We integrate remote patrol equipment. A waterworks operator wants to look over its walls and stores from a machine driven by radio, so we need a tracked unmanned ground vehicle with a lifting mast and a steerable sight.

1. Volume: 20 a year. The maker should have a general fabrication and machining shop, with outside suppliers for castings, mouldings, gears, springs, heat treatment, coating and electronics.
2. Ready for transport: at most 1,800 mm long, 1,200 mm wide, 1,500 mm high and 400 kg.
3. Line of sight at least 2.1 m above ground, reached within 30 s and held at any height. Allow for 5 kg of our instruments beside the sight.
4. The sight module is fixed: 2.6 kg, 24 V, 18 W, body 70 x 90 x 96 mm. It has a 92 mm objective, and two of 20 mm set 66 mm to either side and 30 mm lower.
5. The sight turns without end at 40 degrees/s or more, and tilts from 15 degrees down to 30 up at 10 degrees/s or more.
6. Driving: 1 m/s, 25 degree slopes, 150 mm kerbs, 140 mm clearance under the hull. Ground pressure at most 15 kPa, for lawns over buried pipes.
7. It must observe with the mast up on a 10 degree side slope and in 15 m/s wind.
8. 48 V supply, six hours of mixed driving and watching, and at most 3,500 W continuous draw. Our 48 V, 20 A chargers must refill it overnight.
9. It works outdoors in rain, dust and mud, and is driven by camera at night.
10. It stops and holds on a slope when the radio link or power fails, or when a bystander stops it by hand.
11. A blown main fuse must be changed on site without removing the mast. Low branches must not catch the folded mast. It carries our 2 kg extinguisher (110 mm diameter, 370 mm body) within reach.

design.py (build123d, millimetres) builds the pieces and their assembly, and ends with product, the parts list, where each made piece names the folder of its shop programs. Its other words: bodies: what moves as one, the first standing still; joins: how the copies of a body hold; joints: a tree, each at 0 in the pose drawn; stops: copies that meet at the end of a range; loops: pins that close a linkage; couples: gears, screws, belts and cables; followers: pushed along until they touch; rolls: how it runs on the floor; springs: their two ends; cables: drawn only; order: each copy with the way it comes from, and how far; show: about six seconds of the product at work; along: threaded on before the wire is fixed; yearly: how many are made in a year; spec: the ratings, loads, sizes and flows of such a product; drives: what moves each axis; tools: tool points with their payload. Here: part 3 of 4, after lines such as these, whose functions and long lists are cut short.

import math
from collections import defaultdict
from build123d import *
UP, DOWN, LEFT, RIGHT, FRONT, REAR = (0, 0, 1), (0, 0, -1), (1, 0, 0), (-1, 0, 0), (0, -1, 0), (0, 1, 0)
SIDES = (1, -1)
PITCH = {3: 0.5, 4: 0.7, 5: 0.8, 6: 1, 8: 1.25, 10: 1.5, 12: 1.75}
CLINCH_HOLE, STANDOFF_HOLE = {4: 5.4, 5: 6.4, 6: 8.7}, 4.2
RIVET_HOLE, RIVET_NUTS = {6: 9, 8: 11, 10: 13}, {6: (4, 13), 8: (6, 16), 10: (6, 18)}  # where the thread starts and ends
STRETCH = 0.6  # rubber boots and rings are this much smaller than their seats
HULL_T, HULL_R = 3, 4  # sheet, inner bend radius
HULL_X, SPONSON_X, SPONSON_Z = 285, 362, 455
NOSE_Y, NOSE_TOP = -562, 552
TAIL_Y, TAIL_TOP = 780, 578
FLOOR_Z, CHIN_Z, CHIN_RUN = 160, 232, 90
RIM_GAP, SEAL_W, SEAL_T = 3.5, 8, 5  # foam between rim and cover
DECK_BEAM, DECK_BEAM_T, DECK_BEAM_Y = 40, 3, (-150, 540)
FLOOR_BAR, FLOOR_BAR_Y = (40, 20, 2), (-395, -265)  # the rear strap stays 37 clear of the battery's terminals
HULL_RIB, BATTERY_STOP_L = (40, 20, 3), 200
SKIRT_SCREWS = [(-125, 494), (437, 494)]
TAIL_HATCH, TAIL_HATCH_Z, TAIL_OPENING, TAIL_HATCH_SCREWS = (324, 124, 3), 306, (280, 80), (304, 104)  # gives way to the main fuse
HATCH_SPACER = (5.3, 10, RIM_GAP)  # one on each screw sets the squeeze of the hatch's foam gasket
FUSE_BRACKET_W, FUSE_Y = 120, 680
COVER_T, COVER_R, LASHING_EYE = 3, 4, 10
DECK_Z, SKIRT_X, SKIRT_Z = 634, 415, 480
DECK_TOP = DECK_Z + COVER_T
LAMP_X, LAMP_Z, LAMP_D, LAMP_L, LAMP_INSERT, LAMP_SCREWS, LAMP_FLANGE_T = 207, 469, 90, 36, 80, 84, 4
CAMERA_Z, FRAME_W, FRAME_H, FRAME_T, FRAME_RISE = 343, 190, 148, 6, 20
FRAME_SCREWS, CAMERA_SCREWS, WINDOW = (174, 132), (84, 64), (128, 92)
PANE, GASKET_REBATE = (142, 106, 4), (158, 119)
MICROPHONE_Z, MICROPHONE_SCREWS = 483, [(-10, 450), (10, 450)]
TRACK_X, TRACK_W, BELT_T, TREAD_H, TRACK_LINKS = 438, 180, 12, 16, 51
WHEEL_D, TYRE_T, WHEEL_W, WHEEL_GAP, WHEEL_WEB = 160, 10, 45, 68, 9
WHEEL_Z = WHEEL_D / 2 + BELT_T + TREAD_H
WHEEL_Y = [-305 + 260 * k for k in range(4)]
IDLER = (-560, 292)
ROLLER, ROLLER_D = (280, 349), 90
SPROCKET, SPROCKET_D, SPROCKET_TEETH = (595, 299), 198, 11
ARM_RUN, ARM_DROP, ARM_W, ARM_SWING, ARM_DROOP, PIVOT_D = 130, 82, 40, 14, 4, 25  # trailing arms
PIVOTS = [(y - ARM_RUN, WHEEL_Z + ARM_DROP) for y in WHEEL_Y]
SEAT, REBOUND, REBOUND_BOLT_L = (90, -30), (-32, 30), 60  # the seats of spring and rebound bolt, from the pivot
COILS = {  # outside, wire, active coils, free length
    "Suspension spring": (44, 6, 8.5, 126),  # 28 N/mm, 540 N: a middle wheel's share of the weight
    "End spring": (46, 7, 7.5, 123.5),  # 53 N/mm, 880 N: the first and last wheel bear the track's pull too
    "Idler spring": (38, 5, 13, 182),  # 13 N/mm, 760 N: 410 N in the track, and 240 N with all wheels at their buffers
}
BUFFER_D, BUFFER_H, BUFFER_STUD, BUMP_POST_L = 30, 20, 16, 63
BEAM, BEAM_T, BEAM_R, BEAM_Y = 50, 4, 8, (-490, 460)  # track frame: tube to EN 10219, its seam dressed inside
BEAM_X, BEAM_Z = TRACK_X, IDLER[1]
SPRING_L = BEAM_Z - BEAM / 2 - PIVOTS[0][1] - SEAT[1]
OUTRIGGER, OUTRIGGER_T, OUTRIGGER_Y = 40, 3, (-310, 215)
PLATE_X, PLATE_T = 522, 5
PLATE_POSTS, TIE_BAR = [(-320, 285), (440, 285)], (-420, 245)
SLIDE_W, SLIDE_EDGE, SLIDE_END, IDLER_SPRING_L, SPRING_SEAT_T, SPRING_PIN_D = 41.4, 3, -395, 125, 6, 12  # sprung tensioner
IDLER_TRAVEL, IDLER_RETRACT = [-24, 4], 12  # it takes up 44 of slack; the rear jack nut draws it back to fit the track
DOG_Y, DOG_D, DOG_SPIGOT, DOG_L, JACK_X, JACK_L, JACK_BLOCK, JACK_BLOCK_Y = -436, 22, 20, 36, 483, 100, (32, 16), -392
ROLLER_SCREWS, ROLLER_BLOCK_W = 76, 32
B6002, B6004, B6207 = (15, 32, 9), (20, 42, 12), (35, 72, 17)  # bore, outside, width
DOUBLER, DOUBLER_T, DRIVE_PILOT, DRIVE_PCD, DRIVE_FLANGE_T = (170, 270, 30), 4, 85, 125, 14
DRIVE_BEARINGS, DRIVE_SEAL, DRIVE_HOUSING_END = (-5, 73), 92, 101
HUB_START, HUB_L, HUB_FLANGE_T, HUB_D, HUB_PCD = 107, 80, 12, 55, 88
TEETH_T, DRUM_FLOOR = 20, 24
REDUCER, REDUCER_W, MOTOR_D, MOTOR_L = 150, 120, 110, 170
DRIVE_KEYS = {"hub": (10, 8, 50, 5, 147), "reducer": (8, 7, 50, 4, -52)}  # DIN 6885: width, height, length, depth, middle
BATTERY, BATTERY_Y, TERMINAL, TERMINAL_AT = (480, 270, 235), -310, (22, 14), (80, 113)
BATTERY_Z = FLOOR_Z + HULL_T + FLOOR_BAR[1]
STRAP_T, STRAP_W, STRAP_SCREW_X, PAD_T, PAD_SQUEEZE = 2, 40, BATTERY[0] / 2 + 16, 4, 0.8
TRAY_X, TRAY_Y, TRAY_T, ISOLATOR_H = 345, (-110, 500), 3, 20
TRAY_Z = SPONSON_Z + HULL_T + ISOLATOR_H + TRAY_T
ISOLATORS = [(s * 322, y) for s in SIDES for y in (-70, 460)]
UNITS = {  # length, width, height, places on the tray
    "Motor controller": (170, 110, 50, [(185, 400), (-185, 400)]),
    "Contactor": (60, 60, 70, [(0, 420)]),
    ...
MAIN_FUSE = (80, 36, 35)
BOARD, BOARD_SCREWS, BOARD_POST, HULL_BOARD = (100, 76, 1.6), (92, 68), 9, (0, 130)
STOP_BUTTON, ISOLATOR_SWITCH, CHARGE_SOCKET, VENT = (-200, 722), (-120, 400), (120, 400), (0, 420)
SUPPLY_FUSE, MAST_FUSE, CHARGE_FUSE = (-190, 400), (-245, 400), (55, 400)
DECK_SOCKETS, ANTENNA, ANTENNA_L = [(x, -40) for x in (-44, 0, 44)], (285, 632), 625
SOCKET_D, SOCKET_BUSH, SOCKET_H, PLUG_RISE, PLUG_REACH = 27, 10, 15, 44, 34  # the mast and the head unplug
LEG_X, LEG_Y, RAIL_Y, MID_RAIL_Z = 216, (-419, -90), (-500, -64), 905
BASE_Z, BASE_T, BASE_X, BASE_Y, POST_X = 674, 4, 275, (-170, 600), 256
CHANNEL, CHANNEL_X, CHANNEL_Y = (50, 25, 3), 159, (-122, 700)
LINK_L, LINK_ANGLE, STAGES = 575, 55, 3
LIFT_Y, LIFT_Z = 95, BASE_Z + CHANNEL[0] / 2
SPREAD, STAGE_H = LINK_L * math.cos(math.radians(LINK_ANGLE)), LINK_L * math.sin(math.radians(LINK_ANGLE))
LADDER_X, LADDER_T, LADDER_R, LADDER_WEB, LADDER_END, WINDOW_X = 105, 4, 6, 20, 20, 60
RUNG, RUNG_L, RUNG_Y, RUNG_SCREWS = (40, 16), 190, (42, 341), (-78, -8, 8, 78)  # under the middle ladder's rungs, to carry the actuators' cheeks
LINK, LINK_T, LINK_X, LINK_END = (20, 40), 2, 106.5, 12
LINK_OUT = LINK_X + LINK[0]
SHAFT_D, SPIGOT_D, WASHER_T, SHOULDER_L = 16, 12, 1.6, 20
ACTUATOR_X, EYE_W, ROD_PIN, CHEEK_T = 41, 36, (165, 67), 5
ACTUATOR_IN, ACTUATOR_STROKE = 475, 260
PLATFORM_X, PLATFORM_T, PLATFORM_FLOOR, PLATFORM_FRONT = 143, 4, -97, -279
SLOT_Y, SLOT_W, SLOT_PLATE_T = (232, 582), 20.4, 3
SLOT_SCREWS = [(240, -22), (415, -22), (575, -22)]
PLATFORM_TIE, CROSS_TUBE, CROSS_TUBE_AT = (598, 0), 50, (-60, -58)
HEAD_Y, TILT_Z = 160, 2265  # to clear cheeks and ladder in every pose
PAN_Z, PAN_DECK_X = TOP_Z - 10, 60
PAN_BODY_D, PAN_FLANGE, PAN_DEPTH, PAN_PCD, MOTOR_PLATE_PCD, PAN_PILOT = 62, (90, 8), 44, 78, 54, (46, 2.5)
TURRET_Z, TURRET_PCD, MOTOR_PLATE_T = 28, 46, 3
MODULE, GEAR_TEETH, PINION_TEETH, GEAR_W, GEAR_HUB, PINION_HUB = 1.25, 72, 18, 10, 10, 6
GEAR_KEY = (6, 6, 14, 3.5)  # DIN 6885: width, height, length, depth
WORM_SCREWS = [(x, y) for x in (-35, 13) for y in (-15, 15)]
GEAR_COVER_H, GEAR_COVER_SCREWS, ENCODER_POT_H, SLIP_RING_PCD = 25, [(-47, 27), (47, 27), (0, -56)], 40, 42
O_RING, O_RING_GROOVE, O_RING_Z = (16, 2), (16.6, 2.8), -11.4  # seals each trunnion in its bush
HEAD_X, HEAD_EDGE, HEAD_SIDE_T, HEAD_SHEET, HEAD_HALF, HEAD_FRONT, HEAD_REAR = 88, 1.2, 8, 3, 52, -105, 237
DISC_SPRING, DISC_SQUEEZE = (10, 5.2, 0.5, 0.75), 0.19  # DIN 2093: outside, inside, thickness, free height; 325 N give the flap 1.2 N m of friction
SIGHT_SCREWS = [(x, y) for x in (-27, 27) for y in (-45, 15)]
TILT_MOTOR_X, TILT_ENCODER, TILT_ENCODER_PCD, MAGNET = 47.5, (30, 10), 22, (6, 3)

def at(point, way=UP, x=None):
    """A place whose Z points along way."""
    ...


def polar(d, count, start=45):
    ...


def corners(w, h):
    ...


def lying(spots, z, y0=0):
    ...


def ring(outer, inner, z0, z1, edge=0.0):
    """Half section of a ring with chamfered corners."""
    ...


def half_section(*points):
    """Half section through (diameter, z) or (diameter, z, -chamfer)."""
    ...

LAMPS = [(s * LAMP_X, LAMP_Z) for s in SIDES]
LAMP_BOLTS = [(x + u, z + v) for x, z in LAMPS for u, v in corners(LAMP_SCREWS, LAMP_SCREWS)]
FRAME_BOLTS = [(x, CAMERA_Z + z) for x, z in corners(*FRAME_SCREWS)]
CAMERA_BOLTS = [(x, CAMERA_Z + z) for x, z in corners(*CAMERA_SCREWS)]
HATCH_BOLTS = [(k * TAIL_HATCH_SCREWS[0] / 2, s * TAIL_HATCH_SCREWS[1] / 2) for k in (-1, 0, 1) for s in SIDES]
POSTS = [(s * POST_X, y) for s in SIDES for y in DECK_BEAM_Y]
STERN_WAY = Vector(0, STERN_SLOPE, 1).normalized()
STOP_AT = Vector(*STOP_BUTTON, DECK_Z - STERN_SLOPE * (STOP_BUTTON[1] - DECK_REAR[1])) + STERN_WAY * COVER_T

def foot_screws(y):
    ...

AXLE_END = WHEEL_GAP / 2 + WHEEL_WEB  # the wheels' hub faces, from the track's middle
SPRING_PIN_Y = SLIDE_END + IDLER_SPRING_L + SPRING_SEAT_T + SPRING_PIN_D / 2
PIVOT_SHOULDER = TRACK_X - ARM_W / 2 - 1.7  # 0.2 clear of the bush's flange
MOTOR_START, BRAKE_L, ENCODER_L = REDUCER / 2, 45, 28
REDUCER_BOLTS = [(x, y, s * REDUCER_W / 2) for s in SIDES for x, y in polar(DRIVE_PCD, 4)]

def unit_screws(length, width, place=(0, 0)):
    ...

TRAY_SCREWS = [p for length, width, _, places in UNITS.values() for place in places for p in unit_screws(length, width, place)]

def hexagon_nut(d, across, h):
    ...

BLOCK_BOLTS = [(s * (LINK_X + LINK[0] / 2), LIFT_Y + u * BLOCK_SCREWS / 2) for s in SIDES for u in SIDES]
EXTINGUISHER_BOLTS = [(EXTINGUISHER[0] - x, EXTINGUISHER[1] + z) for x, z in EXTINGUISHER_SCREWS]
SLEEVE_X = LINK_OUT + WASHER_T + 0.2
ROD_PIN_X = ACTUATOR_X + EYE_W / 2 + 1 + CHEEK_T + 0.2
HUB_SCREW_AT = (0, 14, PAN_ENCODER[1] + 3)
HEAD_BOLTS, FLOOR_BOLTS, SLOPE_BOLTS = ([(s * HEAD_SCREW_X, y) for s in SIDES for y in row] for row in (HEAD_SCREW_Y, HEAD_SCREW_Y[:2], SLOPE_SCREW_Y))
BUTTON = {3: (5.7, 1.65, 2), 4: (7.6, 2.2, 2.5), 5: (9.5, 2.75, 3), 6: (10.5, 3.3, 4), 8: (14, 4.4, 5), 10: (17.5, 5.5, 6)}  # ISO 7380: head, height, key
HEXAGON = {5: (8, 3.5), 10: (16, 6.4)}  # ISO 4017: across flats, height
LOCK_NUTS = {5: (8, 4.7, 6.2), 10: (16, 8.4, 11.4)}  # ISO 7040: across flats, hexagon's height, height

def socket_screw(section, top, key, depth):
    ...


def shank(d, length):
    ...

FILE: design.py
def make_button_screw(d, length):
    head, h, key = BUTTON[d]
    return socket_screw([*shank(d, length), (head, 0), (head, 0.2 * h), (0.8 * head, 0.68 * h), (0.45 * head, h), (0, h)], h, key, 0.6 * h)


def make_set_screw(d, length):
    return socket_screw([*shank(d, length), (0, 0)], 0, d / 2, length / 3)


def make_jack_stud():
    with BuildPart() as stud:
        revolve(half_section(*shank(10, JACK_L), (0, 0)), Axis.Z)
    return stud.part


def make_shoulder_screw():
    """ISO 7379, 10 x 20, M8."""
    return socket_screw([(0, -13), (8, -13, -0.7), (8, -2.8), (6.25, -2.8), (6.25, 0), (10, 0), (10, SHOULDER_L), (16, SHOULDER_L), (16, SHOULDER_L + 7, -0.6), (0, SHOULDER_L + 7)], SHOULDER_L + 7, 5, 4.2)


def make_hexagon_bolt(d, length):
    across, h = HEXAGON[d]
    with BuildPart() as bolt:
        with BuildSketch():
            RegularPolygon(across / 2, 6, major_radius=False)
        extrude(amount=h)
        revolve(half_section(*shank(d, length), (0, 0)), Axis.Z)
    return bolt.part


def make_lock_nut(d):
    across, hexagon, height = LOCK_NUTS[d]
    with BuildPart() as nut:
        add(hexagon_nut(d, across, hexagon))
        revolve(ring(0.94 * across, d, hexagon, height), Axis.Z)
    return nut.part


def make_disc_spring():
    """Unloaded, with its outer edge on z = 0."""
    outer, inner, t, height = DISC_SPRING
    with BuildPart() as disc:
        revolve(half_section((outer, 0), (outer, t), (inner, height), (inner, height - t)), Axis.Z)
    return disc.part


def make_o_ring():
    bore, cord = O_RING
    with BuildPart() as seal:
        Torus((bore + cord) / 2, cord / 2)
    return seal.part


def make_v_ring():
    """Its lip bears on z = 0, outside the bush's flange."""
    with BuildPart() as seal:
        revolve(half_section((PIVOT_D - STRETCH, 3), (30, 3), (33.5, 0), (35, 0), (33, 3), (33, 5), (30, 7), (PIVOT_D - STRETCH, 7)), Axis.Z)
    return seal.part


def make_washer(bore, d, t):
    with BuildPart() as washer:
        revolve(ring(d, bore, 0, t), Axis.Z)
    return washer.part


def make_clinch_nut(d, across, height):
    with BuildPart() as nut:
        revolve(half_section((d, -0.9), (CLINCH_HOLE[d], -0.9), (CLINCH_HOLE[d], 0), (across, 0), (across, height), (d, height)), Axis.Z)
    return nut.part


def make_rivet_nut(d):
    """Flush with the tube's face on z = 0."""
    start, end = RIVET_NUTS[d]
    with BuildPart() as nut:  # without the bulge that setting raises under the wall
        revolve(half_section((d + 0.6, 0), (RIVET_HOLE[d], 0), (RIVET_HOLE[d], -end, -0.5), (d, -end), (d, -start), (d + 0.6, -start)), Axis.Z)
    return nut.part


def make_board_post():
    with BuildPart() as post:
        revolve(ring(STANDOFF_HOLE, 3, 0, TRAY_T + BOARD_POST), Axis.Z)
    return post.part


def make_inner_ring(bearing):
    d, outer, w = bearing
    with BuildPart() as inner:
        revolve(half_section((d, 0, -0.5), (d + 0.32 * (outer - d), 0), (d + 0.32 * (outer - d), w), (d, w, -0.5)), Axis.Z)
    return inner.part


def make_outer_ring(bearing):
    d, outer, w = bearing
    seal, race = d + 0.32 * (outer - d) + 0.1, outer - 0.32 * (outer - d)
    with BuildPart() as outside:
        revolve(half_section((seal, 0.4), (race, 0.4), (race, 0), (outer, 0, -0.5), (outer, w, -0.5), (race, w), (race, w - 0.4), (seal, w - 0.4)), Axis.Z)
    return outside.part


def make_flanged_bush(bore, d, length, flange):
    wall = (d - bore) / 2
    with BuildPart() as bush:
        revolve(half_section((bore, wall - length), (d, wall - length, -0.3), (d, 0), (flange, 0), (flange, wall), (bore, wall, 0.9 * wall)), Axis.Z)
    return bush.part


def make_circlip(groove, width, t):
    """DIN 471, sprung into its groove."""
    with BuildPart() as clip:
        with BuildSketch():
            with Locations((0, 0.2 * width)):
                Circle(groove / 2 + 0.8 * width)
            with Locations((0, -groove / 2)):
                Rectangle(4.4 * width, 2.8 * width)  # lugs
            Circle(groove / 2, mode=Mode.SUBTRACT)
            Rectangle(1.4 * width, groove, align=(Align.CENTER, Align.MAX), mode=Mode.SUBTRACT)
        extrude(amount=t)
    return clip.part


def make_key(key):
    w, h, length = key[:3]
    with BuildPart() as parallel:
        with BuildSketch():
            SlotOverall(length, w)
        extrude(amount=h)
    return parallel.part


def make_shaft_seal():
    """50 x 72 x 8 with a dust lip; its air side lies on z = 0."""
    with BuildPart() as seal:
        revolve(half_section((72, 0, -0.6), (72, 8, -0.6), (66, 8), (66, 2.2), (55, 2.2), (55, 7.6), (53.5, 7.6), (50, 5.8), (53, 2.2), (50, 0.8), (50, 0.3), (53.5, 0)), Axis.Z)
    return seal.part


def make_spring_buffer():
    with BuildPart() as buffer:
        revolve(half_section(*shank(8, BUFFER_STUD), (BUFFER_D, 0), (BUFFER_D, 10), (BUFFER_D - 6, BUFFER_H, 3), (0, BUFFER_H)), Axis.Z)
    return buffer.part


def make_tray_isolator():
    with BuildPart() as mount:
        revolve(half_section(*shank(6, 8), (25, 0), (25, ISOLATOR_H), (6, ISOLATOR_H), (6, ISOLATOR_H - 8), (0, ISOLATOR_H - 8)), Axis.Z)
    return mount.part


# ---------------------------------------------------------------- pieces: material and finish, or what is bought

GREEN, BLACK, GREY = "#7d9470 paint", "#232427 paint", "#3c3f42 paint"
STEEL, C45, STAINLESS, SHEET, ALLOY = "mild steel S235", "steel C45", "stainless steel 304", "aluminium 5052-H32", "aluminium 6061-T6"
MADE = {
    (STEEL, BLACK): [
        "Belly", "Left hull side", "Right hull side", "Drive doubler", "Deck beam", "Floor bar", "Hull rib", "Battery stop", "Skirt boss", "Left track beam", "Right track beam", "Outrigger", "Jack block", "Plate post",
        "Fuse bracket", "Bump post", "Idler spring pin", "Top rail", "Mid rail", "Guard horn", "Front guard post", "Rear guard post", "Guard foot"],
    (STEEL, GREEN): ["Yoke", "Flap lug"],
    (STEEL, "zinc steel"): ["Battery strap", "Shaft end cap", "Sprocket hub"],
    (C45, "blackened steel"): ["Gear", "Pinion"],
    (C45, "zinc steel"): ["Wheel axle", "Roller axle", "Idler dog"],
    (C45, "nickel"): ["Drive shaft"],
    ("stainless steel 420", "steel"): ["Cross shaft", "Rod pin"],
    (STAINLESS, STAINLESS): ["Stub shaft", "Slot plate", "Arm pivot", "Pan shaft", "Gear trunnion", "Cable trunnion"],
    ("spring steel", BLACK): list(COILS),
    (SHEET, GREEN): ["Cover", "Side plate", "Head lid", "Head floor", "Flap"],
    (SHEET, BLACK): ["Tail hatch", "Lamp flange", "Lift base", "Lower ladder", "Middle ladder", "Upper ladder", "Inner cheek", "Outer cheek", "Platform", "Pan deck", "Pan motor plate"],
    (SHEET, "aluminium"): ["Electronics tray", "Tilt motor bracket"],
    (ALLOY, GREEN): ["Camera frame", "Base post", "Head side", "Hood"],
    (ALLOY, BLACK): [
        "Lamp barrel", "Lamp visor", "Road wheel", "Carrier roller", "Swing arm", "Roller block", "Drive housing", "Sprocket drum", "Roller channel", "Base cross tube", "Pivot block", "Outer arm",
        "Tie bar", "Pivot sleeve", "Shaft collar", "Platform tie", "Platform cross tube", "Pan housing", "Rung bar", "Rung tube"],
    (ALLOY, "black aluminium"): ["Idler slide"],
    (ALLOY, "aluminium"): ["Idler spring seat"],
    ("aluminium 7075-T6", GREY): ["Sprocket"],
    ("acetal (POM)", "black plastic"): ["Eye spacer", "Base roller", "Top roller", "Platform bush"],
    ("rubber", "black rubber"): ["Battery pad"],
    ("rubber NR", "black rubber"): ["Tyre"],
    ("foam", "black rubber"): ["Hatch gasket", "Lamp cushion", "Frame gasket"],
    ("PA12", "black plastic"): ["Gear cover"],
    ("FR4", "green plastic"): ["Axis board"],
}
PIECES = {name: {"folder": name.lower().replace(" ", "_"), "material": material, "finish": finish} for (material, finish), names in MADE.items() for name in names}


def thread(male, d, start, end, pitch=None):
    return {"male": male, "d": d, "pitch": pitch or PITCH[d], "from": list(start), "to": list(end)}


def threads(points, way, d, depth):
    return [thread(False, d, p, Vector(p) + Vector(way) * depth) for p in points]


def buy(name, bought, material=None, finish=None, grams=None, screwed=None):
    entry = {"bought": bought, "material": material, "finish": finish, "grams": grams, "threads": screwed}
    PIECES[name] = {word: value for word, value in entry.items() if value}


GEAR_MOTOR = "brushless gear motor 48 V 1.5 kW 3000 rpm with right-angle hollow-shaft reducer 30:1, spring brake 24 V 8 N m and 2500-line encoder"
ACTUATOR = f"linear actuator 24 V 3 A, 2500 N, 10 mm/s, stroke {ACTUATOR_STROKE}, self-locking, with limit switches and potentiometer, IP65"
PAN_MOTOR, TILT_MOTOR = (f"worm gear motor 58 x 40, 24 V 1.6 A, {rating}, self-locking, sealed, with Hall encoder" for rating in ("30 rpm, 1.8 N m", "10 rpm, 3.5 N m"))
LAMP, SLIP_RING, FIRE_BOTTLE = "LED lamp insert 80 mm, 24 V 12 W, IP67", "sealed capsule slip ring 32 mm, 4 ways 10 A and 14 ways 2 A, with Ethernet pairs", "dry powder fire extinguisher 2 kg with vehicle bracket"
PAN_ANGLE = "absolute hollow-shaft encoder 50 mm, bore 20 with set screw, flexible stator mount, 16 bit, RS-485, 24 V, IP67"
CONNECTOR = "keyed circular hybrid connector, size 22, 4 contacts 13 A and 14 signal contacts, IP67"

buy("Track", f"corded rubber track {TRACK_W} x 60 x {TRACK_LINKS}", "rubber", "black rubber", 14500)
buy("Drive reducer", GEAR_MOTOR, ALLOY, GREY, 4600, [t for s in SIDES for t in threads([p for p in REDUCER_BOLTS if p[2] * s > 0], (0, 0, -s), 10, 20)])
buy("Reducer output", GEAR_MOTOR, C45, "steel", 1950)
buy("Drive motor", GEAR_MOTOR, ALLOY, BLACK, 4900)
buy("Drive rotor", GEAR_MOTOR, C45, "steel", 2600)
buy("Drive brake", GEAR_MOTOR, STEEL, "zinc steel", 1700)
buy("Drive encoder", GEAR_MOTOR, "ABS", "black plastic", 150)
buy("Battery", "LiFePO4 battery 48 V 100 Ah, 150 A, with protection board and thermistors", "ABS", "dark grey plastic", 42000)
buy("Motor controller", "brushless motor controller 48 V, 40 A, 80 A peak, CAN, encoder and enable inputs", ALLOY, "black aluminium", 1100)
buy("Contactor", "sealed DC contactor 48 V 200 A, coil 24 V, with auxiliary contact", "PA6", "black plastic", 450)
buy("Precharger", "precharge module 48 V: relay and 33 Ohm 100 W resistor, closes the contactor at 95 % of the battery's voltage", ALLOY, "black aluminium", 240)
buy("Terminal boot", "insulating boot for a 22 mm battery terminal", "rubber", "black rubber", 8)
buy("Main fuse", "bolt-down fuse 150 A 58 V in covered holder", "PA6", "black plastic", 130)
buy("Converter 24 V", "DC-DC converter 48 V to 24 V, 20 A, fused", ALLOY, "aluminium", 850)
buy("Converter 12 V", "DC-DC converter 48 V to 12 V, 10 A, fused", ALLOY, "aluminium", 380)
buy("Computer", "fanless vehicle computer 12 V 30 W with CAN, RS-485, Ethernet and inertial sensor", ALLOY, "black aluminium", 1500)
buy("Radio", "mesh radio modem 12 V 15 W, Ethernet", ALLOY, "aluminium", 380)
buy("Antenna", "spring-foot whip antenna 620 mm, M16 stud with O-ring seal, IP67", "PA6", "black plastic", 330, [thread(True, 16, (0, 0, 0), (0, 0, -16), 1.5)])
buy("Stop button", "sealed one-piece emergency stop, 22 mm bush, twist release, 2 NC, IP67", "PA6", "red plastic", 60, [thread(True, 22, (0, 0, 0), (0, 0, -13), 1)])
buy("Isolator switch", "sealed battery isolator switch 48 V 200 A, 22 mm bush with O-ring, IP67", "PA6", "red plastic", 140, [thread(True, 22, (0, 0, 0), (0, 0, -13), 1)])
buy("Panel fuse", "panel fuse holder for 10 x 38, 22 mm bush, IP67, with fuse 25 A 80 V DC", "PA6", "black plastic", 45, [thread(True, 22, (0, 0, 0), (0, 0, -13), 1)])
buy("Mast fuse", "panel fuse holder for 10 x 38, 22 mm bush, IP67, with fuse 10 A 80 V DC", "PA6", "black plastic", 45, [thread(True, 22, (0, 0, 0), (0, 0, -13), 1)])
buy("Charge socket", "circular charging socket 24 mm, 2 poles 30 A, for a 20 A charger, with cap, IP67", "zinc", "black plastic", 70, [thread(True, 24, (0, 0, 0), (0, 0, -13), 1)])
buy("Vent", "membrane vent plug M12 x 1.5", "PA6", "black plastic", 4, [thread(True, 12, (0, 0, 0), (0, 0, -10), 1.5)])
buy("Cable socket", f"panel socket with O-ring, bush M20 x 1.5, of a {CONNECTOR}", "zinc", "nickel", 35, [thread(True, 20, (0, 0, 0), (0, 0, -SOCKET_BUSH), 1.5), thread(True, 22, (0, 0, 3), (0, 0, SOCKET_H), 1)])
buy("Cable plug", f"elbow plug with cable grip, of a {CONNECTOR}", "PA6", "black plastic", 40, [thread(False, 22, (0, 0, 5), (0, 0, SOCKET_H), 1)])
buy("Cable gland", "GLAND M16")
PANEL_NUTS = {12: (1.5, 17, 4), 16: (1.5, 22, 5), 20: (1.5, 26, 6), 22: (1, 28, 5), 24: (1, 30, 5)}  # pitch, across flats, height
for size, (pitch, _, height) in PANEL_NUTS.items():
    buy(f"Panel nut M{size}", f"panel nut M{size} x {pitch}, nickel-plated brass", "brass C360", "nickel", round(size * height / 12), [thread(False, size, (0, 0, 0), (0, 0, height), pitch)])
buy("Lamp", LAMP, ALLOY, "chrome", 190)
buy("Lamp lens", LAMP, "PC", "clear", 18)
buy("Camera pane", "toughened glass pane 142 x 106 x 4", "glass", "clear", 150)
buy("Driving camera", "wide-angle day and night IP camera 12 V 4 W", ALLOY, "black aluminium", 620, threads([(x, y, 0) for x, y in corners(*CAMERA_SCREWS)], DOWN, 4, 10))
buy("Microphone", "panel microphone 12 V with face gasket, IP67", ALLOY, "black aluminium", 45, threads([(x, z - MICROPHONE_Z, 0) for x, z in MICROPHONE_SCREWS], DOWN, 4, 10))
buy("Extinguisher", FIRE_BOTTLE, STEEL, "#c4161c paint", 3100)
buy("Extinguisher valve", FIRE_BOTTLE, "brass C360", "black plastic", 260)
buy("Extinguisher bracket", FIRE_BOTTLE, STEEL, BLACK, 520)
buy("Tube plug", "tube end plug for round tube 32 x 2", "LDPE", "black plastic", 5)
buy("Lift actuator", ACTUATOR, ALLOY, "black aluminium", 1750)
buy("Actuator rod", ACTUATOR, C45, "chrome", 650)
for name, motor in (("Pan", PAN_MOTOR), ("Tilt", TILT_MOTOR)):
    buy(f"{name} motor", motor, "zinc", "zinc steel", 360, threads([(x, y, 0) for x, y in WORM_SCREWS], DOWN, 4, 7))
    buy(f"{name} motor shaft", motor, C45, "steel", 20)
buy("Slip ring", SLIP_RING, "ABS", "black plastic", 110)
buy("Slip ring rotor", SLIP_RING, "ABS", "black plastic", 15)
buy("Rotor sleeve", "silicone tube 10 x 14, 10 long", "silicone", "black rubber", 1)
buy("Pan encoder", PAN_ANGLE, ALLOY, "black aluminium", 60, threads(lying(polar(SLIP_RING_PCD, 2, 0), 0), UP, 3, 8))
buy("Pan encoder hub", PAN_ANGLE, STAINLESS, "steel", 35, threads([HUB_SCREW_AT], FRONT, 3, 4))
buy("Tilt encoder", "absolute on-axis magnetic encoder 30 mm, 14 bit, RS-485, 24 V", ALLOY, "black aluminium", 20, threads(lying(polar(TILT_ENCODER_PCD, 2, 0), 0), DOWN, 3, 7))
buy("Encoder magnet", "diametrically magnetised disc magnet 6 x 3", STEEL, "nickel", 0.6)
buy("Sight", "sight module 24 V 18 W: thermal channel, day camera and laser rangefinder, each with its own objective", ALLOY, "black aluminium", 2600, threads([(x, y, -HEAD_HALF) for x, y in SIGHT_SCREWS], UP, 4, 9))
buy("Video encoder", "video encoder and Ethernet switch 24 V 6 W", ALLOY, "aluminium", 300)
buy("Sight window", "germanium window 100 x 4, coated for 8 to 14 um, with a hard carbon outer face", "germanium", "#27302c plastic", 167)
buy("Ranger window", "coated optical window 28 x 4", "glass", "clear", 6)
buy("Day window", "coated optical window 28 x 4", "glass", "clear", 6)
buy("Spring buffer", "polyurethane bump stop 30 x 20, 90 Shore A, stud M8 x 16", "TPU", "black rubber", 28, [thread(True, 8, (0, 0, 0), (0, 0, -BUFFER_STUD))])
buy("Tray isolator", "rubber buffer mount 25 x 20 M6, stud 8 mm and tapped hole", "rubber", "black rubber", 26, [thread(True, 6, (0, 0, 0), (0, 0, -8)), *threads([(0, 0, ISOLATOR_H)], DOWN, 6, 8)])
for size in CLINCH_HOLE:
    buy(f"Clinch nut M{size}", f"CLINCH M{size}")
for size, (first, last) in RIVET_NUTS.items():
    buy(f"Rivet nut M{size}", f"flush-head blind rivet nut M{size}, zinc steel", STEEL, "zinc steel", round(size * last / 22), threads([(0, 0, -first)], DOWN, size, last - first))
buy("Shaft seal", "rotary shaft seal 50 x 72 x 8, type AS, nbr", "rubber NBR", "black rubber", 25)
buy("Ladder bush", "flanged composite bush 16 x 18 x 12, flange 24", STEEL, "zinc steel", 6.3)
buy("Pivot bush", "flanged dry-running polymer bush 20 x 23 x 11.5, flange 30", "PA6-GF30", "dark grey plastic", 2.4)
buy("V-ring", "V-ring shaft seal VA-25, nbr", "rubber NBR", "black rubber", 1.6)
buy("Disc spring", "stainless disc spring DIN 2093 A, 10 x 5.2 x 0.5, 325 N", "stainless spring steel 301", "steel", 0.22)
PIECES["Disc spring"]["flexible"] = True
buy("Yoke bush", "flanged nylon cable bush 10 x 12 x 6, flange 17", "PA6", "black plastic", 0.4)
buy("Rim seal", f"self-adhesive EPDM foam strip {SEAL_W} x {SEAL_T}, 4.1 m", "foam", "black rubber", 30)
buy("Hatch spacer", "spacer sleeve {} x {} x {}, aluminium".format(*HATCH_SPACER), ALLOY, "aluminium", 0.5)
buy("Shoulder screw", "shoulder screw 10 x 20, M8, ISO 7379, 12.9", "alloy steel 42CrMo4", "blackened steel", 27, [thread(True, 8, (0, 0, -2.8), (0, 0, -13))])
CIRCLIPS = {16: (15.2, 2.2, 1), 20: (19, 2.6, 1.2), 35: (33, 3.9, 1.5)}  # groove, width, thickness
for size, (groove, width, thick) in CIRCLIPS.items():
    buy(f"Circlip {size}", f"shaft circlip DIN 471 {size} x {thick}, groove {groove} x {thick + 0.1:.1f}", "spring steel", "blackened steel", round(groove * width * thick / 45, 1))
    PIECES[f"Circlip {size}"]["flexible"] = True
for name, key in (("Hub key", DRIVE_KEYS["hub"]), ("Reducer key", DRIVE_KEYS["reducer"]), ("Gear key", GEAR_KEY)):
    buy(name, "parallel key DIN6885 A {} x {} x {}, steel C45".format(*key), C45, "steel", round(key[0] * key[1] * key[2] / 135, 1))
for name, bearing in (("6002", B6002), ("6004", B6004)):
    buy(f"Inner ring {name}", f"BEARING {name}")
    buy(f"Outer ring {name}", f"BEARING {name}")
buy("Inner ring 6207", "deep groove ball bearing 6207-2RS, 35 x 72 x 17", "bearing steel 100Cr6", "steel", 100)
buy("Outer ring 6207", "deep groove ball bearing 6207-2RS, 35 x 72 x 17", "bearing steel 100Cr6", "steel", 190)
for size, grams in ((8, 11), (10, 16)):
    buy(f"Thick washer M{size}", f"hardened thick washer DIN 6340 for M{size}", C45, "blackened steel", grams)
WASHERS = {
    "Washer M6": (6.4, 12, 1.6), "Washer M8": (8.4, 16, WASHER_T), "Washer M10": (10.5, 20, 2),
    "Thick washer M8": (8.4, 23, 4), "Thick washer M10": (10.5, 28, 4), "Nylon washer": (5.3, 10, 1)}
for name, standard in {
        "Washer M6": "ISO7089 M6", "Washer M8": "ISO7089 M8", "Washer M10": "ISO7089 M10", "Nylon washer": "NYLON M5", "O-ring": "ORING 16x2", "Board post": "STANDOFF M3x12", "Lock nut": "ISO7040 M5",
        "Jack stud, thread lock": f"ROD M10x{JACK_L}", "Jack nut": "ISO7040 M10", "Rebound bolt": f"ISO4017 M10x{REBOUND_BOLT_L}", "Rebound nut": "ISO4032 M10",
        "Flap bolt": "ISO4017 M5x16", "Set screw": "ISO4026 M3x6", "Side plug, thread lock": "ISO4026 M6x8"}.items():
    buy(name, standard)


# ---------------------------------------------------------------- where each copy stands, in the order of assembly

PLACES, BODIES, JOINS, STEPS = defaultdict(list), defaultdict(list), [], [[]]
JOINTS, LOOPS, COUPLES, SPRINGS, STOPS, DRIVES, ROLLING, FOLLOWERS = [], [], [], [], [], [], [], []
BODIES["hull"] = []


def copy(name, place, body="hull"):
    PLACES[name].append(place if isinstance(place, Location) else Pos(*place))
    BODIES[body].append(f"{name}-{len(PLACES[name])}")
    return BODIES[body][-1]


def step(names, way=None, travel=None, **how):
    """Puts copies in from a way, or along a path."""
    STEPS[-1].append({"put": list(names), **({"from": list(Vector(way)), "travel": travel} if way else {}), **how})


def join(a, others, kind):
    JOINS.extend([a, b, kind] for b in ([others] if isinstance(others, str) else others))


def put(name, place, way=None, travel=None, body="hull", **joins):
    """One copy in one step; the words weld, press, glue and so on name what it is joined to."""
    one = copy(name, place, body)
    step([one], way, travel)
    for kind, others in joins.items():
        join(one, others, kind)
    return one


def begin():
    STEPS.append([])

def built(name, way=None, travel=None, **how):
    """Ends the group that is being built aside, and puts it in."""
    steps = STEPS.pop()
    STEPS[-1].append({"group": name, "steps": steps})
    step([f"@{name}"], way, travel, **how)


def axis_of(place):
    return Plane(place).z_dir


def row(name, places, travel, body="hull", through=None, **joins):
    """Copies that all go in along their own Z, after a first move through an opening."""
    names, way = [copy(name, place, body) for place in places], axis_of(places[0])
    if through:
        step(names, path=[list(way * travel), list(through)])
    else:
        step(names, way, travel)
    for kind, others in joins.items():
        for one in names:
            join(one, others, kind)
    return names


def screws(kind, d, length, places, body="hull", washer=None, through=None, lock="thread lock"):
    name = f"{kind} screw M{d}x{length}, {lock}"
    buy(name, f"{'ISO4762' if kind == 'Cap' else 'ISO7380'} M{d}x{length}", finish="zinc steel" if d <= 6 else "blackened steel")
    if washer:
        row(washer, places, 12, body, through)
    return row(name, [place * Pos(Z=WASHERS[washer][2] if washer else 0) for place in places], length + 4, body, through)


def on(place, spots, z=0):
    return [place * Pos(x, y, z) for x, y in spots]


def clinch(sheet, d, points, way, body="hull"):
    """Nuts pressed into the face of a sheet that looks along way."""
    row(f"Clinch nut M{d}", [at(point, way) for point in points], 10, body, press=sheet)


def rivet_nuts(tube, d, points, way):
    row(f"Rivet nut M{d}", [at(point, way) for point in points], 22, crimp=tube)


def bearing_in(size, place, housing, still, turning):
    """A bearing that goes in along the Z of its place."""
    rings = copy(f"Outer ring {size}", place, still), copy(f"Inner ring {size}", place, turning)
    step(rings, axis_of(place), 25)
    join(rings[0], housing, "press")
    return rings[1]


def key_in(name, key, shaft, d, z, body, through=None):
    return row(name, [shaft * Location(Plane((d / 2 - key[3], 0, z), UP, LEFT))], 15, body, through)[0]


def joint(name, kind, base, point, axis, **words):
    JOINTS.append({"name": name, "type": kind, "on": base, "moves": name, "at": list(point), "axis": list(axis), **words})


def side_name(s):
    return "left" if s > 0 else "right"


FLIP, HATCH, UNDER_PLATFORM = Rot(180, 0, 0), (0, 0, 500), (0, -500, -250)


def weld_hull():
    """Gives each side's track beam, jack block and bump posts."""
    nuts, frames = [], {}
    belly = put("Belly", (0, 0, 0))
    clinch(belly, 5, [(x, TAIL_Y - HULL_T, TAIL_HATCH_Z + z) for x, z in HATCH_BOLTS], FRONT)
    bracket = put("Fuse bracket", (0, 0, 0), UP, 460, weld=belly)
    clinch(bracket, 5, [(x, FUSE_Y - HULL_T, TAIL_HATCH_Z) for x, _ in unit_screws(*MAIN_FUSE[:2])], FRONT)
    for d, spots in ((6, LAMP_BOLTS), (5, FRAME_BOLTS)):
        clinch(belly, d, [(x, NOSE_Y + HULL_T, z) for x, z in spots], REAR)
    walls = {s: put(f"{side_name(s).title()} hull side", (0, 0, 0), (s, 0, 0), 120, weld=belly) for s in SIDES}
    for y in FLOOR_BAR_Y:
        bar = put("Floor bar", (0, y, BATTERY_Z - FLOOR_BAR[1] / 2), UP, 520, weld=belly)
        nuts.append((bar, 6, [(s * STRAP_SCREW_X, y, BATTERY_Z) for s in SIDES], UP))
    for s in SIDES:
        put("Battery stop", (0, BATTERY_Y + s * (BATTERY[1] + FLOOR_BAR[1] + 2) / 2, FLOOR_Z + HULL_T + FLOOR_BAR[0] / 2), UP, 520, weld=belly)
    for y in DECK_BEAM_Y:
        beam = put("Deck beam", (0, y, DECK_Z - DECK_BEAM / 2), UP, 60, weld=list(walls.values()))
        nuts.append((beam, 10, [(s * POST_X, y, DECK_Z) for s in SIDES], UP))
    for s, wall in walls.items():
        out = (s, 0, 0)
        clinch(wall, 6, [(x, y, SPONSON_Z) for x, y in ISOLATORS if x * s > 0], DOWN)
        for y in OUTRIGGER_Y:
            put("Hull rib", (s * (HULL_X - HULL_T - HULL_RIB[1] / 2), y, FLOOR_Z + HULL_T), UP, 480, weld=[wall, belly])
        put("Drive doubler", at((s * HULL_X, *SPROCKET), out, REAR), out, 100, weld=wall)
        row("Skirt boss", [at((s * SPONSON_X, *spot), out) for spot in SKIRT_SCREWS], 60, weld=wall)
        outriggers = row("Outrigger", [at((s * HULL_X, y, BEAM_Z), out) for y in OUTRIGGER_Y], 150, weld=wall)
        beam = put(f"{side_name(s).title()} track beam", (s * BEAM_X, 0, BEAM_Z), out, 60, weld=outriggers)
        row("Plate post", [at((s * (BEAM_X + BEAM / 2), *spot), out) for spot in PLATE_POSTS], 30, weld=beam)
        put("Idler spring pin", at((s * BEAM_X, SPRING_PIN_Y, BEAM_Z), out), out, 60, weld=beam)
        frames[s] = beam, put("Jack block", at((s * (BEAM_X + BEAM / 2), JACK_BLOCK_Y, BEAM_Z), REAR, out), out, 60, weld=beam)
        for y, _ in PIVOTS:
            frames[s] += (put("Bump post", at((s * TRACK_X, y + SEAT[0], BEAM_Z - BEAM / 2), DOWN), DOWN, 20, weld=beam),)
        nuts.append((beam, 8, [(s * TRACK_X, ROLLER[0] + u * ROLLER_SCREWS / 2, BEAM_Z + BEAM / 2) for u in SIDES], UP))
    for entry in nuts:  # after coating
        rivet_nuts(*entry)
    return frames


def live_axle(carrier, centre, still, turning, small=False):
    size, bearing, width = ("6002", B6002, ROLLER_BLOCK_W) if small else ("6004", B6004, ARM_W)
    sides = [at(centre, (s, 0, 0)) for s in SIDES]
    first = bearing_in(size, sides[0] * Pos(Z=width / 2 - bearing[2]), carrier, still, turning)
    shaft = put("Roller axle" if small else "Wheel axle", sides[0], RIGHT, 90, turning, press=first)
    rings = copy(f"Outer ring {size}", sides[1] * Pos(Z=width / 2 - bearing[2]), still), copy(f"Inner ring {size}", sides[1] * Pos(Z=width / 2 - bearing[2]), turning)
    step(rings, RIGHT, 50)
    join(rings[0], carrier, "press")
    join(rings[1], shaft, "press")
    joint(turning, "hinge", still, centre, LEFT)


def wheel_on(centre, s, turning, small=False):
    """One of the twin wheels; gives the copy that runs on the track."""
    side, out, (width, screw) = at(centre, (s, 0, 0)), (s, 0, 0), (ROLLER_BLOCK_W, 8) if small else (ARM_W, 10)
    if small:
        runner = put("Carrier roller", side * Pos(Z=width / 2), out, 55, turning)
    else:
        begin()
        disc = put("Road wheel", side * Pos(Z=width / 2), body=turning)
        runner = put("Tyre", side * Pos(Z=WHEEL_GAP / 2), out, 55, turning, overmould=disc)
        built(f"{turning}, {side_name(s)} half", out, 55)
    screws("Cap", screw, 20, [side * Pos(Z=AXLE_END)], turning, f"Thick washer M{screw}")
    return runner


def track_drive(s):
    """Housing, shaft, gear motor and sprocket; gives the toothed plate."""
    side, out, inward = side_name(s), (s, 0, 0), (-s, 0, 0)
    sprocket, rotor, base = f"{side} track", f"{side} rotor", at((s * HULL_X, *SPROCKET), out)
    begin()
    housing = put("Drive housing", base)
    outer = bearing_in("6207", base * Pos(Z=DRIVE_BEARINGS[1]), housing, "hull", sprocket)
    shaft = put("Drive shaft", base, out, 210, sprocket, press=outer)
    place = base * Pos(Z=DRIVE_BEARINGS[0])
    rings = copy("Outer ring 6207", place), copy("Inner ring 6207", place, sprocket)
    step(rings, inward, 110)
    join(rings[0], housing, "press")
    join(rings[1], shaft, "press")
    put("Circlip 35", base * Pos(Z=DRIVE_BEARINGS[0] - CIRCLIPS[35][2]), inward, 95, sprocket)
    put("Shaft seal", base * Pos(Z=DRIVE_SEAL + 8) * FLIP, out, 105, press=housing)
    for name, key, d in (("Hub key", DRIVE_KEYS["hub"], 35), ("Reducer key", DRIVE_KEYS["reducer"], 30)):
        join(key_in(name, key, base, d, key[4], sprocket), shaft, "press")
    built(f"{side} drive housing", out, 110)

    x = s * (HULL_X - HULL_T - REDUCER_W / 2)
    gearbox, motor = at((x, *SPROCKET), out), at((x, SPROCKET[0] - MOTOR_START, SPROCKET[1]), FRONT)
    case, output = copy("Drive reducer", gearbox), copy("Reducer output", gearbox, sprocket)
    stator, armature = copy("Drive motor", motor), copy("Drive rotor", motor, rotor)
    step([case, output, stator, armature, copy("Drive brake", motor), copy("Drive encoder", motor)], path=[[-s * 135, 0, 0], [0, -180, 0], list(HATCH)])
    screws("Cap", 10, 40, on(base, polar(DRIVE_PCD, 4), DOUBLER_T + DRIVE_FLANGE_T))

    middle = TRACK_X - HULL_X
    begin()
    put("Sprocket hub", base * Pos(Z=HUB_START), body=sprocket)
    put("Sprocket drum", base * Pos(Z=middle - TEETH_T / 2) * FLIP, out, 80, sprocket)
    teeth = put("Sprocket", base * Pos(Z=middle), out, 60, sprocket)
    built(f"{side} sprocket", out, 100)
    put("Shaft end cap", base * Pos(Z=HUB_START + HUB_L), out, 30, sprocket)
    screws("Cap", 12, 30, [base * Pos(Z=HUB_START + HUB_L + 6)], sprocket)

    joint(sprocket, "hinge", "hull", (s * TRACK_X, *SPROCKET), LEFT)
    joint(rotor, "hinge", "hull", motor.position, REAR)
    COUPLES.append({"follows": rotor, "drive": sprocket, "ratio": 30 * s, "between": [armature, output], "unit": True})
    DRIVES.append({"joint": sprocket, "by": [stator, armature], "rated": 130, "peak": 250, "speed": 600, "brake": True})
    return teeth


def tensioner(s, block):
    """The idler on its sprung slide; gives the inner tyre."""
    side, out, x = side_name(s), (s, 0, 0), s * TRACK_X
    body, tail, seat = f"{side} tensioner", (x, SLIDE_END, BEAM_Z), (x, SLIDE_END + IDLER_SPRING_L, BEAM_Z)
    put("Idler spring seat", at(seat, FRONT), FRONT, 240)
    spring = put("Idler spring", at(tail, REAR), FRONT, 230)
    SPRINGS.append({"copy": spring, "from": [body, list(tail)], "to": ["hull", list(seat)]})
    begin()
    slide = put("Idler slide", at((x, *IDLER), LEFT), body=body)
    joint(body, "slide", "hull", (x, *IDLER), REAR, range=IDLER_TRAVEL)
    live_axle(slide, (x, *IDLER), body, f"{side} idler")
    tyre = wheel_on((x, *IDLER), -s, f"{side} idler")
    built(f"{side} idler", FRONT, 150)
    begin()
    on_stud = lambda y, way: at((s * JACK_X, y, BEAM_Z), way)
    dog = put("Idler dog", at((x + s * SLIDE_W / 2, DOG_Y, BEAM_Z), out), body=body)
    put("Jack stud, thread lock", on_stud(DOG_Y - 10, FRONT), REAR, 25, body)
    for end, way in zip(IDLER_TRAVEL[::-1], (FRONT, REAR)):
        nut = put("Jack nut", on_stud(JACK_BLOCK_Y + way[1] * JACK_BLOCK[1] / 2 - end, way), REAR, 80, body)
        STOPS.append({"joint": body, "at": end, "between": [nut, block]})
    built(f"{side} jack", out, 80)
    join(dog, slide, "press")
    return tyre


def running_gear(s, beam, jack_block, *posts):
    side, out, inward, x = side_name(s), (s, 0, 0), (-s, 0, 0), s * TRACK_X
    pins = row("Arm pivot", [at((s * HULL_X, *pivot), out) for pivot in PIVOTS], 260)
    put("Tie bar", at((s * HULL_X, *TIE_BAR), out), out, 260)
    screws("Cap", 10, 20, [at((s * (HULL_X - HULL_T), *spot), inward) for spot in PIVOTS + [TIE_BAR]], washer="Washer M10", through=Vector(HATCH) + (0, -40, 0))
    teeth, runners, axles = track_drive(s), {}, {f"{side} idler": (x, *IDLER), f"{side} roller": (x, *ROLLER)}

    for k, (pivot, y, pin, post) in enumerate(zip(PIVOTS, WHEEL_Y, pins, posts), 1):
        arm, road = f"{side} arm {k}", f"{side} wheel {k}"
        seat, tail = Vector(x, *pivot) + (0, *SEAT), Vector(x, *pivot) + (0, *REBOUND)
        across, head = HEXAGON[10]
        gap = (across / 2 - REBOUND[0]) * math.sin(math.radians(ARM_DROOP))
        put("V-ring", at((x - s * ARM_W / 2, *pivot), inward), out, 60, press=pin)
        begin()
        lever = put("Swing arm", at((x, *pivot), LEFT), body=arm)
        for u in SIDES:
            put("Pivot bush", at((x + u * ARM_W / 2, *pivot), (u, 0, 0)), (u, 0, 0), 20, arm, press=lever)
        buffer = put("Spring buffer", seat, UP, 20, arm)
        put("Rebound nut", tail, UP, 20, arm)
        bolt = put("Rebound bolt", (x, tail.Y, BEAM_Z - BEAM / 2 - gap - head), UP, 40, arm)
        joint(arm, "hinge", "hull", (x, *pivot), LEFT, range=[-ARM_DROOP, ARM_SWING])
        live_axle(lever, (x, y, WHEEL_Z), arm, road)
        runners[road], axles[road] = wheel_on((x, y, WHEEL_Z), -s, road), (x, y, WHEEL_Z)
        built(arm, out, 200)
        spring = put("End spring" if y in (WHEEL_Y[0], WHEEL_Y[-1]) else "Suspension spring", seat, out, 150, arm)
        SPRINGS.append({"copy": spring, "from": [arm, list(seat)], "to": ["hull", list(seat + (0, 0, SPRING_L))]})
        STOPS.extend([{"joint": arm, "at": ARM_SWING, "between": [buffer, post]}, {"joint": arm, "at": -ARM_DROOP, "between": [bolt, beam]}])
    runners[f"{side} idler"] = tensioner(s, jack_block)

    begin()
    block = put("Roller block", at((x, *ROLLER), LEFT))
    live_axle(block, (x, *ROLLER), "hull", f"{side} roller", small=True)
    runners[f"{side} roller"] = wheel_on((x, *ROLLER), -s, f"{side} roller", small=True)
    built(f"{side} roller", path=[[0, 0, 60], [s * 250, 0, 0]])
    screws("Cap", 8, 30, [Pos(x, ROLLER[0] + u * ROLLER_SCREWS / 2, BEAM_Z + BEAM / 2 + 12) for u in SIDES])

    track = put("Track", (x, 0, 0), out, 200)  # it slides on before the outer wheels, which then shut its lugs in
    for name, centre in axles.items():
        wheel_on(centre, s, name, small=name.endswith("roller"))
    FOLLOWERS.append({"joint": f"{side} tensioner", "between": [runners[f"{side} idler"], track], "toward": -1})
    base = at((s * HULL_X, *SPROCKET), out)
    put("Sprocket drum", base * Pos(Z=TRACK_X - HULL_X + TEETH_T / 2), out, 80, f"{side} track")
    screws("Cap", 10, 80, on(base, polar(HUB_PCD, 4), HUB_START + HUB_L), f"{side} track")
    ROLLING.append([f"{side} wheel 2", runners[f"{side} wheel 2"]])
    COUPLES.extend({"follows": name, "drive": f"{side} track", "between": [runner, teeth], "belt": track} for name, runner in runners.items())

    for pivot in PIVOTS:
        sleeve = put("Pivot sleeve", at((s * (2 * TRACK_X - PIVOT_SHOULDER), *pivot), out), out, 80)
        put("V-ring", at((x + s * ARM_W / 2, *pivot), out), out, 80, press=sleeve)
    put("Side plate", at((s * (PLATE_X + PLATE_T / 2) - PLATE_T / 2, 0, 0), LEFT), out, 30)
    outside = lambda spots: [at((s * (PLATE_X + PLATE_T), *spot), out) for spot in spots]
    screws("Button", 10, 80, outside(PIVOTS))
    screws("Button", 10, 20, outside(PLATE_POSTS + [TIE_BAR]))


def panel_part(name, d, place, wall, length, body="hull"):
    """A bush through a sheet, with its nut behind."""
    put(name, place, axis_of(place), length + 5, body)
    put(f"Panel nut M{d}", place * Pos(Z=-wall) * FLIP, -axis_of(place), length, body)


def posts_in(sheet, place, body="hull"):
    step(posts := [copy("Board post", post, body) for post in on(place, corners(*BOARD_SCREWS), -TRAY_T)], -axis_of(place), 15)
    join(sheet, posts, "press")


def board_on(place, body="hull"):
    spots = corners(*BOARD_SCREWS)
    put("Axis board", place * Pos(Z=BOARD_POST), UP, 150, body)
    screws("Cap", 3, 6, on(place, spots, BOARD_POST + BOARD[2]), body)


def fit_out_hull():
    nose = lambda x, z, depth=0: at((x, NOSE_Y + depth, z), FRONT)
    for x, z in LAMPS:
        begin()
        flange = put("Lamp flange", nose(x, z))
        barrel = put("Lamp barrel", nose(x, z, -LAMP_FLANGE_T), FRONT, 20, weld=flange)
        put("Lamp visor", nose(x, z, -LAMP_FLANGE_T - LAMP_L), FRONT, 20, weld=barrel)
        lamp = copy("Lamp", nose(x, z))
        step([lamp, copy("Lamp lens", nose(x, z))], REAR, 45)
        put("Lamp cushion", nose(x, z, SEAL_T - RIM_GAP), REAR, 15, glue=lamp)
        built(f"{side_name(x)} lamp", FRONT, 30)
    screws("Button", 6, 12, [nose(x, z, -LAMP_FLANGE_T) for x, z in LAMP_BOLTS])
    for name, z, spots in (("Driving camera", CAMERA_Z, CAMERA_BOLTS), ("Microphone", MICROPHONE_Z, MICROPHONE_SCREWS)):
        step([copy(name, nose(0, z, HULL_T))], path=[[0, 40, 0], [0, 0, 400]])
        screws("Button", 4, 10, [nose(*spot) for spot in spots])
    begin()
    frame = put("Camera frame", nose(0, CAMERA_Z))
    put("Camera pane", nose(0, CAMERA_Z, 5 + PANE[2] - FRAME_RISE), REAR, 25, glue=frame)
    put("Frame gasket", nose(0, CAMERA_Z, SEAL_T - RIM_GAP), REAR, 15, glue=frame)
    built("camera window", FRONT, 30)
    screws("Button", 5, 12, [nose(x, z, -FRAME_T) for x, z in FRAME_BOLTS])
    for name, d, (x, z), length in (
            ("Isolator switch", 22, ISOLATOR_SWITCH, 48), ("Panel fuse", 22, SUPPLY_FUSE, 48), ("Mast fuse", 22, MAST_FUSE, 48), ("Panel fuse", 22, CHARGE_FUSE, 48),
            ("Charge socket", 24, CHARGE_SOCKET, 33), ("Vent", 12, VENT, 13)):
        panel_part(name, d, at((x, TAIL_Y, z), REAR), HULL_T, length)
    holder, door = at((0, FUSE_Y, TAIL_HATCH_Z), REAR), at((0, TAIL_Y, TAIL_HATCH_Z), REAR)
    put("Main fuse", holder, REAR, 120)
    screws("Cap", 5, 8, on(holder, unit_screws(*MAIN_FUSE[:2]), 3))
    begin()
    lid = put("Tail hatch", door * Pos(Z=HATCH_SPACER[2]))
    put("Hatch gasket", door * Pos(Z=HATCH_SPACER[2] - SEAL_T), FRONT, 10, glue=lid)
    row("Hatch spacer", [place * FLIP for place in on(door, HATCH_BOLTS, HATCH_SPACER[2])], 10, glue=lid)
    built("tail hatch", REAR, 30)
    screws("Button", 5, 12, on(door, HATCH_BOLTS, HATCH_SPACER[2] + TAIL_HATCH[2]))

    battery = put("Battery", (0, BATTERY_Y, BATTERY_Z), UP, 500)
    row("Terminal boot", [Pos(s * TERMINAL_AT[0], BATTERY_Y + TERMINAL_AT[1], BATTERY_Z + BATTERY[2]) for s in SIDES], 30, press=battery)
    for y in FLOOR_BAR_Y:
        pad = put("Battery pad", (0, y, BATTERY_Z + BATTERY[2] - PAD_SQUEEZE), UP, 250)
        put("Battery strap", (0, y, BATTERY_Z), UP, 480, glue=pad)
        screws("Cap", 6, 16, [Pos(s * STRAP_SCREW_X, y, BATTERY_Z + STRAP_T) for s in SIDES], washer="Washer M6")

    row("Tray isolator", [Pos(x, y, SPONSON_Z + HULL_T) for x, y in ISOLATORS], 12)
    begin()
    tray = put("Electronics tray", (0, 0, TRAY_Z))
    clinch(tray, 5, lying(TRAY_SCREWS, TRAY_Z - TRAY_T), DOWN)
    posts_in(tray, Pos(*HULL_BOARD, TRAY_Z))
    for name, (length, width, _, places) in UNITS.items():
        for place in places:
            put(name, (*place, TRAY_Z), UP, 40)
            screws("Cap", 5, 8, on(Pos(Z=TRAY_Z + 3), unit_screws(length, width, place)))
    board_on(Pos(*HULL_BOARD, TRAY_Z))
    built("electronics", UP, 180)
    screws("Cap", 6, 12, on(Pos(Z=TRAY_Z), ISOLATORS), washer="Washer M6")


def close_hull():
    begin()
    cover = put("Cover", (0, 0, 0))
    clinch(cover, 6, lying(foot_screws(LEG_Y[0]), DECK_Z), DOWN)
    put("Rim seal", (0, 0, 0), DOWN, 170, glue=cover)
    panel_part("Stop button", 22, at(STOP_AT, STERN_WAY), COVER_T, 43)
    for spot in DECK_SOCKETS:
        panel_part("Cable socket", 20, Pos(*spot, DECK_TOP), COVER_T, 13)
    panel_part("Antenna", 16, Pos(*ANTENNA, DECK_TOP), COVER_T, 19)
    built("cover", UP, 200)
    for s in SIDES:
        screws("Button", 6, 16, [at((s * (SKIRT_X + COVER_T), *spot), (s, 0, 0)) for spot in SKIRT_SCREWS], washer="Washer M6")


def knee(k, along=0):
    """A pivot of the lift: k stages up, and along parts of the spread to the rear."""
    return 0, LIFT_Y + along * SPREAD, LIFT_Z + k * STAGE_H


def beside(point, x):
    return at((x, *tuple(point)[1:]), (math.copysign(1, x), 0, 0))


LEVELS = ("lower", "middle", "upper")
LADDERS = [Pos(*knee(k)) * Rot(LINK_ANGLE, 0, 0) for k in range(STAGES)]
FOOT, PIN = Vector(knee(0, 1)), (LADDERS[1] * Pos(0, *ROD_PIN)).position


def pin_distance(angle):
    """Between the actuators' eyes, with the arms at that angle."""
    a = math.radians(angle)
    return math.hypot((LINK_L - ROD_PIN[0]) * math.cos(a) + ROD_PIN[1] * math.sin(a), (LINK_L + ROD_PIN[0]) * math.sin(a) + ROD_PIN[1] * math.cos(a))


LIFT_TRAVEL = [round(ACTUATOR_IN + out - pin_distance(LINK_ANGLE), 1) for out in (0, ACTUATOR_STROKE)]  # from limit switch to limit switch: the arms at 13 to 64 degrees


def scissor():
    """Built lying on its left arms; the right arms close it."""
    arms, frames = [f"{level} arms" for level in LEVELS], [f"{level} ladder" for level in LEVELS]
    shaft = lambda point, body: put("Cross shaft", at(point, LEFT), RIGHT, 270, body)
    arm = lambda k, s: put("Outer arm", Pos(s * (LINK_X + LINK[0] / 2), *knee(k + 1)[1:]) * Rot(-LINK_ANGLE, 0, 0), (s, 0, 0), 30, arms[k])
    stub = lambda s: put("Stub shaft", beside(knee(1.5, 0.5), s * LINK_X), (s, 0, 0), 20, arms[1])
    for k, level in enumerate(LEVELS):
        begin()
        frame = put(f"{level.title()} ladder", LADDERS[k], body=frames[k])
        if k == 1:
            for x in [s * ACTUATOR_X + u * (EYE_W + CHEEK_T + 2) / 2 for s in SIDES for u in SIDES]:
                put("Outer cheek" if abs(x) > ACTUATOR_X else "Inner cheek", LADDERS[k] * at((x - CHEEK_T / 2, 0, 0), LEFT), axis_of(LADDERS[k]), 30, frames[k], weld=frame)
            under = LADDER_WEB - LADDER_T
            put("Rung bar", LADDERS[k] * Pos(0, RUNG_Y[0], under), -axis_of(LADDERS[k]), 50, frames[k], weld=frame)
            put("Rung tube", LADDERS[k] * Pos(0, RUNG_Y[1], under - LINK[0] / 2), -axis_of(LADDERS[k]), 50, frames[k], weld=frame)
            screws("Button", 6, 16, on(LADDERS[k], [(x, RUNG_Y[0]) for x in RUNG_SCREWS], LADDER_WEB), frames[k])
        for s in SIDES:
            row("Ladder bush", [beside(knee(k + f, f), s * LADDER_X) for f in (0, 0.5, 1)], 20, frames[k], press=frame)
        built(frames[k], *((RIGHT, 260) if k else ()))
        if k == 0:
            shaft(knee(0), "hull")
        stub(1) if k == 1 else shaft(knee(k + 0.5, 0.5), arms[k])
        shaft(knee(k + 1, 1), arms[k + 1] if k + 1 < STAGES else frames[k])
        arm(k, 1)
        shaft(knee(k + 1), arms[k])
        joint(frames[k], "hinge", arms[k - 1] if k else "hull", knee(k), LEFT)
        joint(arms[k], "hinge", frames[k], knee(k + 0.5, 0.5), LEFT)
        if k:
            LOOPS.append({"between": [frames[k - 1], arms[k]], "at": list(knee(k, 1)), "axis": list(LEFT)})
    LOOPS.append({"between": ["hull", arms[0]], "type": "slot", "at": list(FOOT), "axis": list(LEFT), "along": list(REAR)})

    way = (PIN - FOOT).normalized()
    for s in SIDES:
        case, rod = (f"{side_name(s)} actuator", "lift" if s > 0 else "second lift rod")
        place = at(FOOT + Vector(s * ACTUATOR_X, 0, 0), way, LEFT)
        pair = copy("Lift actuator", place, case), copy("Actuator rod", place * Pos(Z=pin_distance(LINK_ANGLE) - ACTUATOR_IN), rod)
        step(pair, -way, 740)
        joint(case, "hinge", arms[0], place.position, LEFT)
        joint(rod, "slide", case, place.position, way, range=LIFT_TRAVEL)
        LOOPS.append({"between": [rod, frames[1]], "at": [s * ACTUATOR_X, PIN.Y, PIN.Z], "axis": list(LEFT)})
        DRIVES.append({"joint": rod, "by": list(pair), "rated": 2500, "peak": 3000, "speed": 10, "brake": True})
    put("Rod pin", at(PIN, LEFT), RIGHT, 200, frames[1])
    for s in SIDES:
        put("Circlip 16", beside(PIN, s * ROD_PIN_X), (s, 0, 0), 12, frames[1])
    pitch = 2 * ACTUATOR_X
    step([copy("Eye spacer", at(FOOT + Vector(k * pitch - (pitch - EYE_W) / 2 + 0.2, 0, 0), LEFT), arms[0]) for k in (-1, 0, 1)], DOWN, 50)
    shaft(FOOT, arms[0])
    stub(-1)
    for k in range(STAGES):
        arm(k, -1)

    for s in SIDES:
        out, end = (s, 0, 0), lambda point: beside(point, s * LINK_OUT)
        put("Pivot block", at((s * (LINK_X + LINK[0] / 2) - LINK[0] / 2, *knee(0)[1:]), LEFT), out, 30)
        put("Shaft collar", beside(knee(STAGES, 1), s * LINK_X), out, 30, frames[-1])
        screws("Cap", 8, 16, [end(knee(0))], washer="Washer M8")
        for k, body in enumerate(arms):
            spots = [knee(k + 0.5, 0.5)] + [knee(k, 1)] * (k > 0) + [knee(k + 1)] * (k + 1 < STAGES)
            screws("Button", 8, 16, [end(point) for point in spots], body, "Washer M8")
        shoulder_pin("Base roller", FOOT, s, arms[0])


def shoulder_pin(name, point, s, body):
    """A roller or a bush on a shoulder screw in the end of a cross shaft."""
    put("Washer M8", beside(point, s * LINK_OUT), (s, 0, 0), 30, body)
    put(name, beside(point, s * SLEEVE_X), (s, 0, 0), 30, body)
    put("Shoulder screw", beside(point, s * (LINK_OUT + WASHER_T)), (s, 0, 0), 40, body)


def build_lift():
    begin()
    base = put("Lift base", (0, 0, BASE_Z))
    channels = [put("Roller channel", at((s * CHANNEL_X, CHANNEL_Y[0], LIFT_Z), REAR, (0, 0, -s)), UP, 30, weld=base) for s in SIDES]
    put("Base cross tube", (0, CHANNEL_Y[0] - LINK[0] / 2, BASE_Z + LINK[1] / 2), UP, 60, weld=[base, *channels])
    clinch(base, 6, lying(foot_screws(LEG_Y[1]) + EXTINGUISHER_BOLTS, BASE_Z - BASE_T), DOWN)
    begin()
    scissor()
    built("scissor", REAR, 700)
    screws("Cap", 8, 20, [at((x, y, BASE_Z - BASE_T), DOWN) for x, y in BLOCK_BOLTS])
    steps = STEPS.pop()
    row("Base post", on(Pos(Z=DECK_TOP), POSTS), 40)
    STEPS.append(steps)
    built("lift", UP, 700)
    screws("Button", 10, 60, on(Pos(Z=BASE_Z), POSTS))
    row("Cable plug", [at((*spot, DECK_TOP), UP, REAR) for spot in DECK_SOCKETS], 50)

    top = Pos(*knee(STAGES))
    begin()
    frame = put("Platform", top, body="platform")
    for s in SIDES:
        clinch(frame, 5, [Vector(knee(STAGES)) + (s * (PLATFORM_X - PLATFORM_T), *spot) for spot in SLOT_SCREWS], (-s, 0, 0), "platform")
    tube = put("Platform cross tube", top * Pos(0, *CROSS_TUBE_AT), UP, 130, "platform", weld=frame)
    deck = put("Pan deck", (0, HEAD_Y, PAN_Z), UP, 120, "platform", weld=tube)
    clinch(deck, 5, lying(polar(PAN_PCD, 4), PAN_Z - PLATFORM_T, HEAD_Y), DOWN, "platform")
    for s in SIDES:
        put("Slot plate", top * at((s * (PLATFORM_X + SLOT_PLATE_T / 2) - SLOT_PLATE_T / 2, 0, 0), LEFT), (s, 0, 0), 20, "platform")
        screws("Button", 5, 10, [top * beside((0, *spot), s * (PLATFORM_X + SLOT_PLATE_T)) for spot in SLOT_SCREWS], "platform")
    built("platform", FRONT, 700)
    put("Platform tie", top * at((PLATFORM_T - PLATFORM_X, *PLATFORM_TIE), LEFT), UP, 60, "platform")
    for s in SIDES:
        screws("Button", 6, 12, [top * beside((0, *PLATFORM_TIE), s * PLATFORM_X)], "platform")
        shoulder_pin("Platform bush", knee(STAGES), s, "upper arms")
        shoulder_pin("Top roller", knee(STAGES, 1), s, "upper ladder")
    joint("platform", "hinge", "upper arms", knee(STAGES), LEFT)
    LOOPS.append({"between": ["platform", "upper ladder"], "type": "slot", "at": list(knee(STAGES, 1)), "axis": list(LEFT), "along": list(REAR)})


def gear_on(shaft, place, clip_z, body, through=None):
    """Key, wheel and circlip on a shaft whose Z points away from them."""
    join(key_in("Gear key", GEAR_KEY, place, 20, clip_z + 10, body, through), shaft, "press")
    gear, = row("Gear", [place * Pos(Z=clip_z + GEAR_HUB + GEAR_W) * FLIP], 60 if through else 30, body, through)
    row("Circlip 20", [place * Pos(Z=clip_z) * FLIP], 30 if through else 12, body, through)
    return gear


def worm_motor(name, place, turn, body):
    """The motor behind its plate, and the pinion before it."""
    spindle, out = f"{name.lower()} pinion", axis_of(place)
    pair = copy(f"{name} motor", place, body), copy(f"{name} motor shaft", place * Rot(Z=turn), spindle)
    step(pair, -out, 30)
    screws("Button", 4, 8, on(place, WORM_SCREWS, MOTOR_PLATE_T), body)
    hub = place * Rot(Z=turn) * Pos(Z=GEAR_HUB - PINION_HUB)
    pinion = put("Pinion", hub, out, 25, spindle)
    screw = hub * at((9, 0, PINION_HUB / 2), LEFT)
    put("Set screw", screw, axis_of(screw), 10, spindle)
    joint(spindle, "hinge", body, place.position, out)
    return pair, pinion
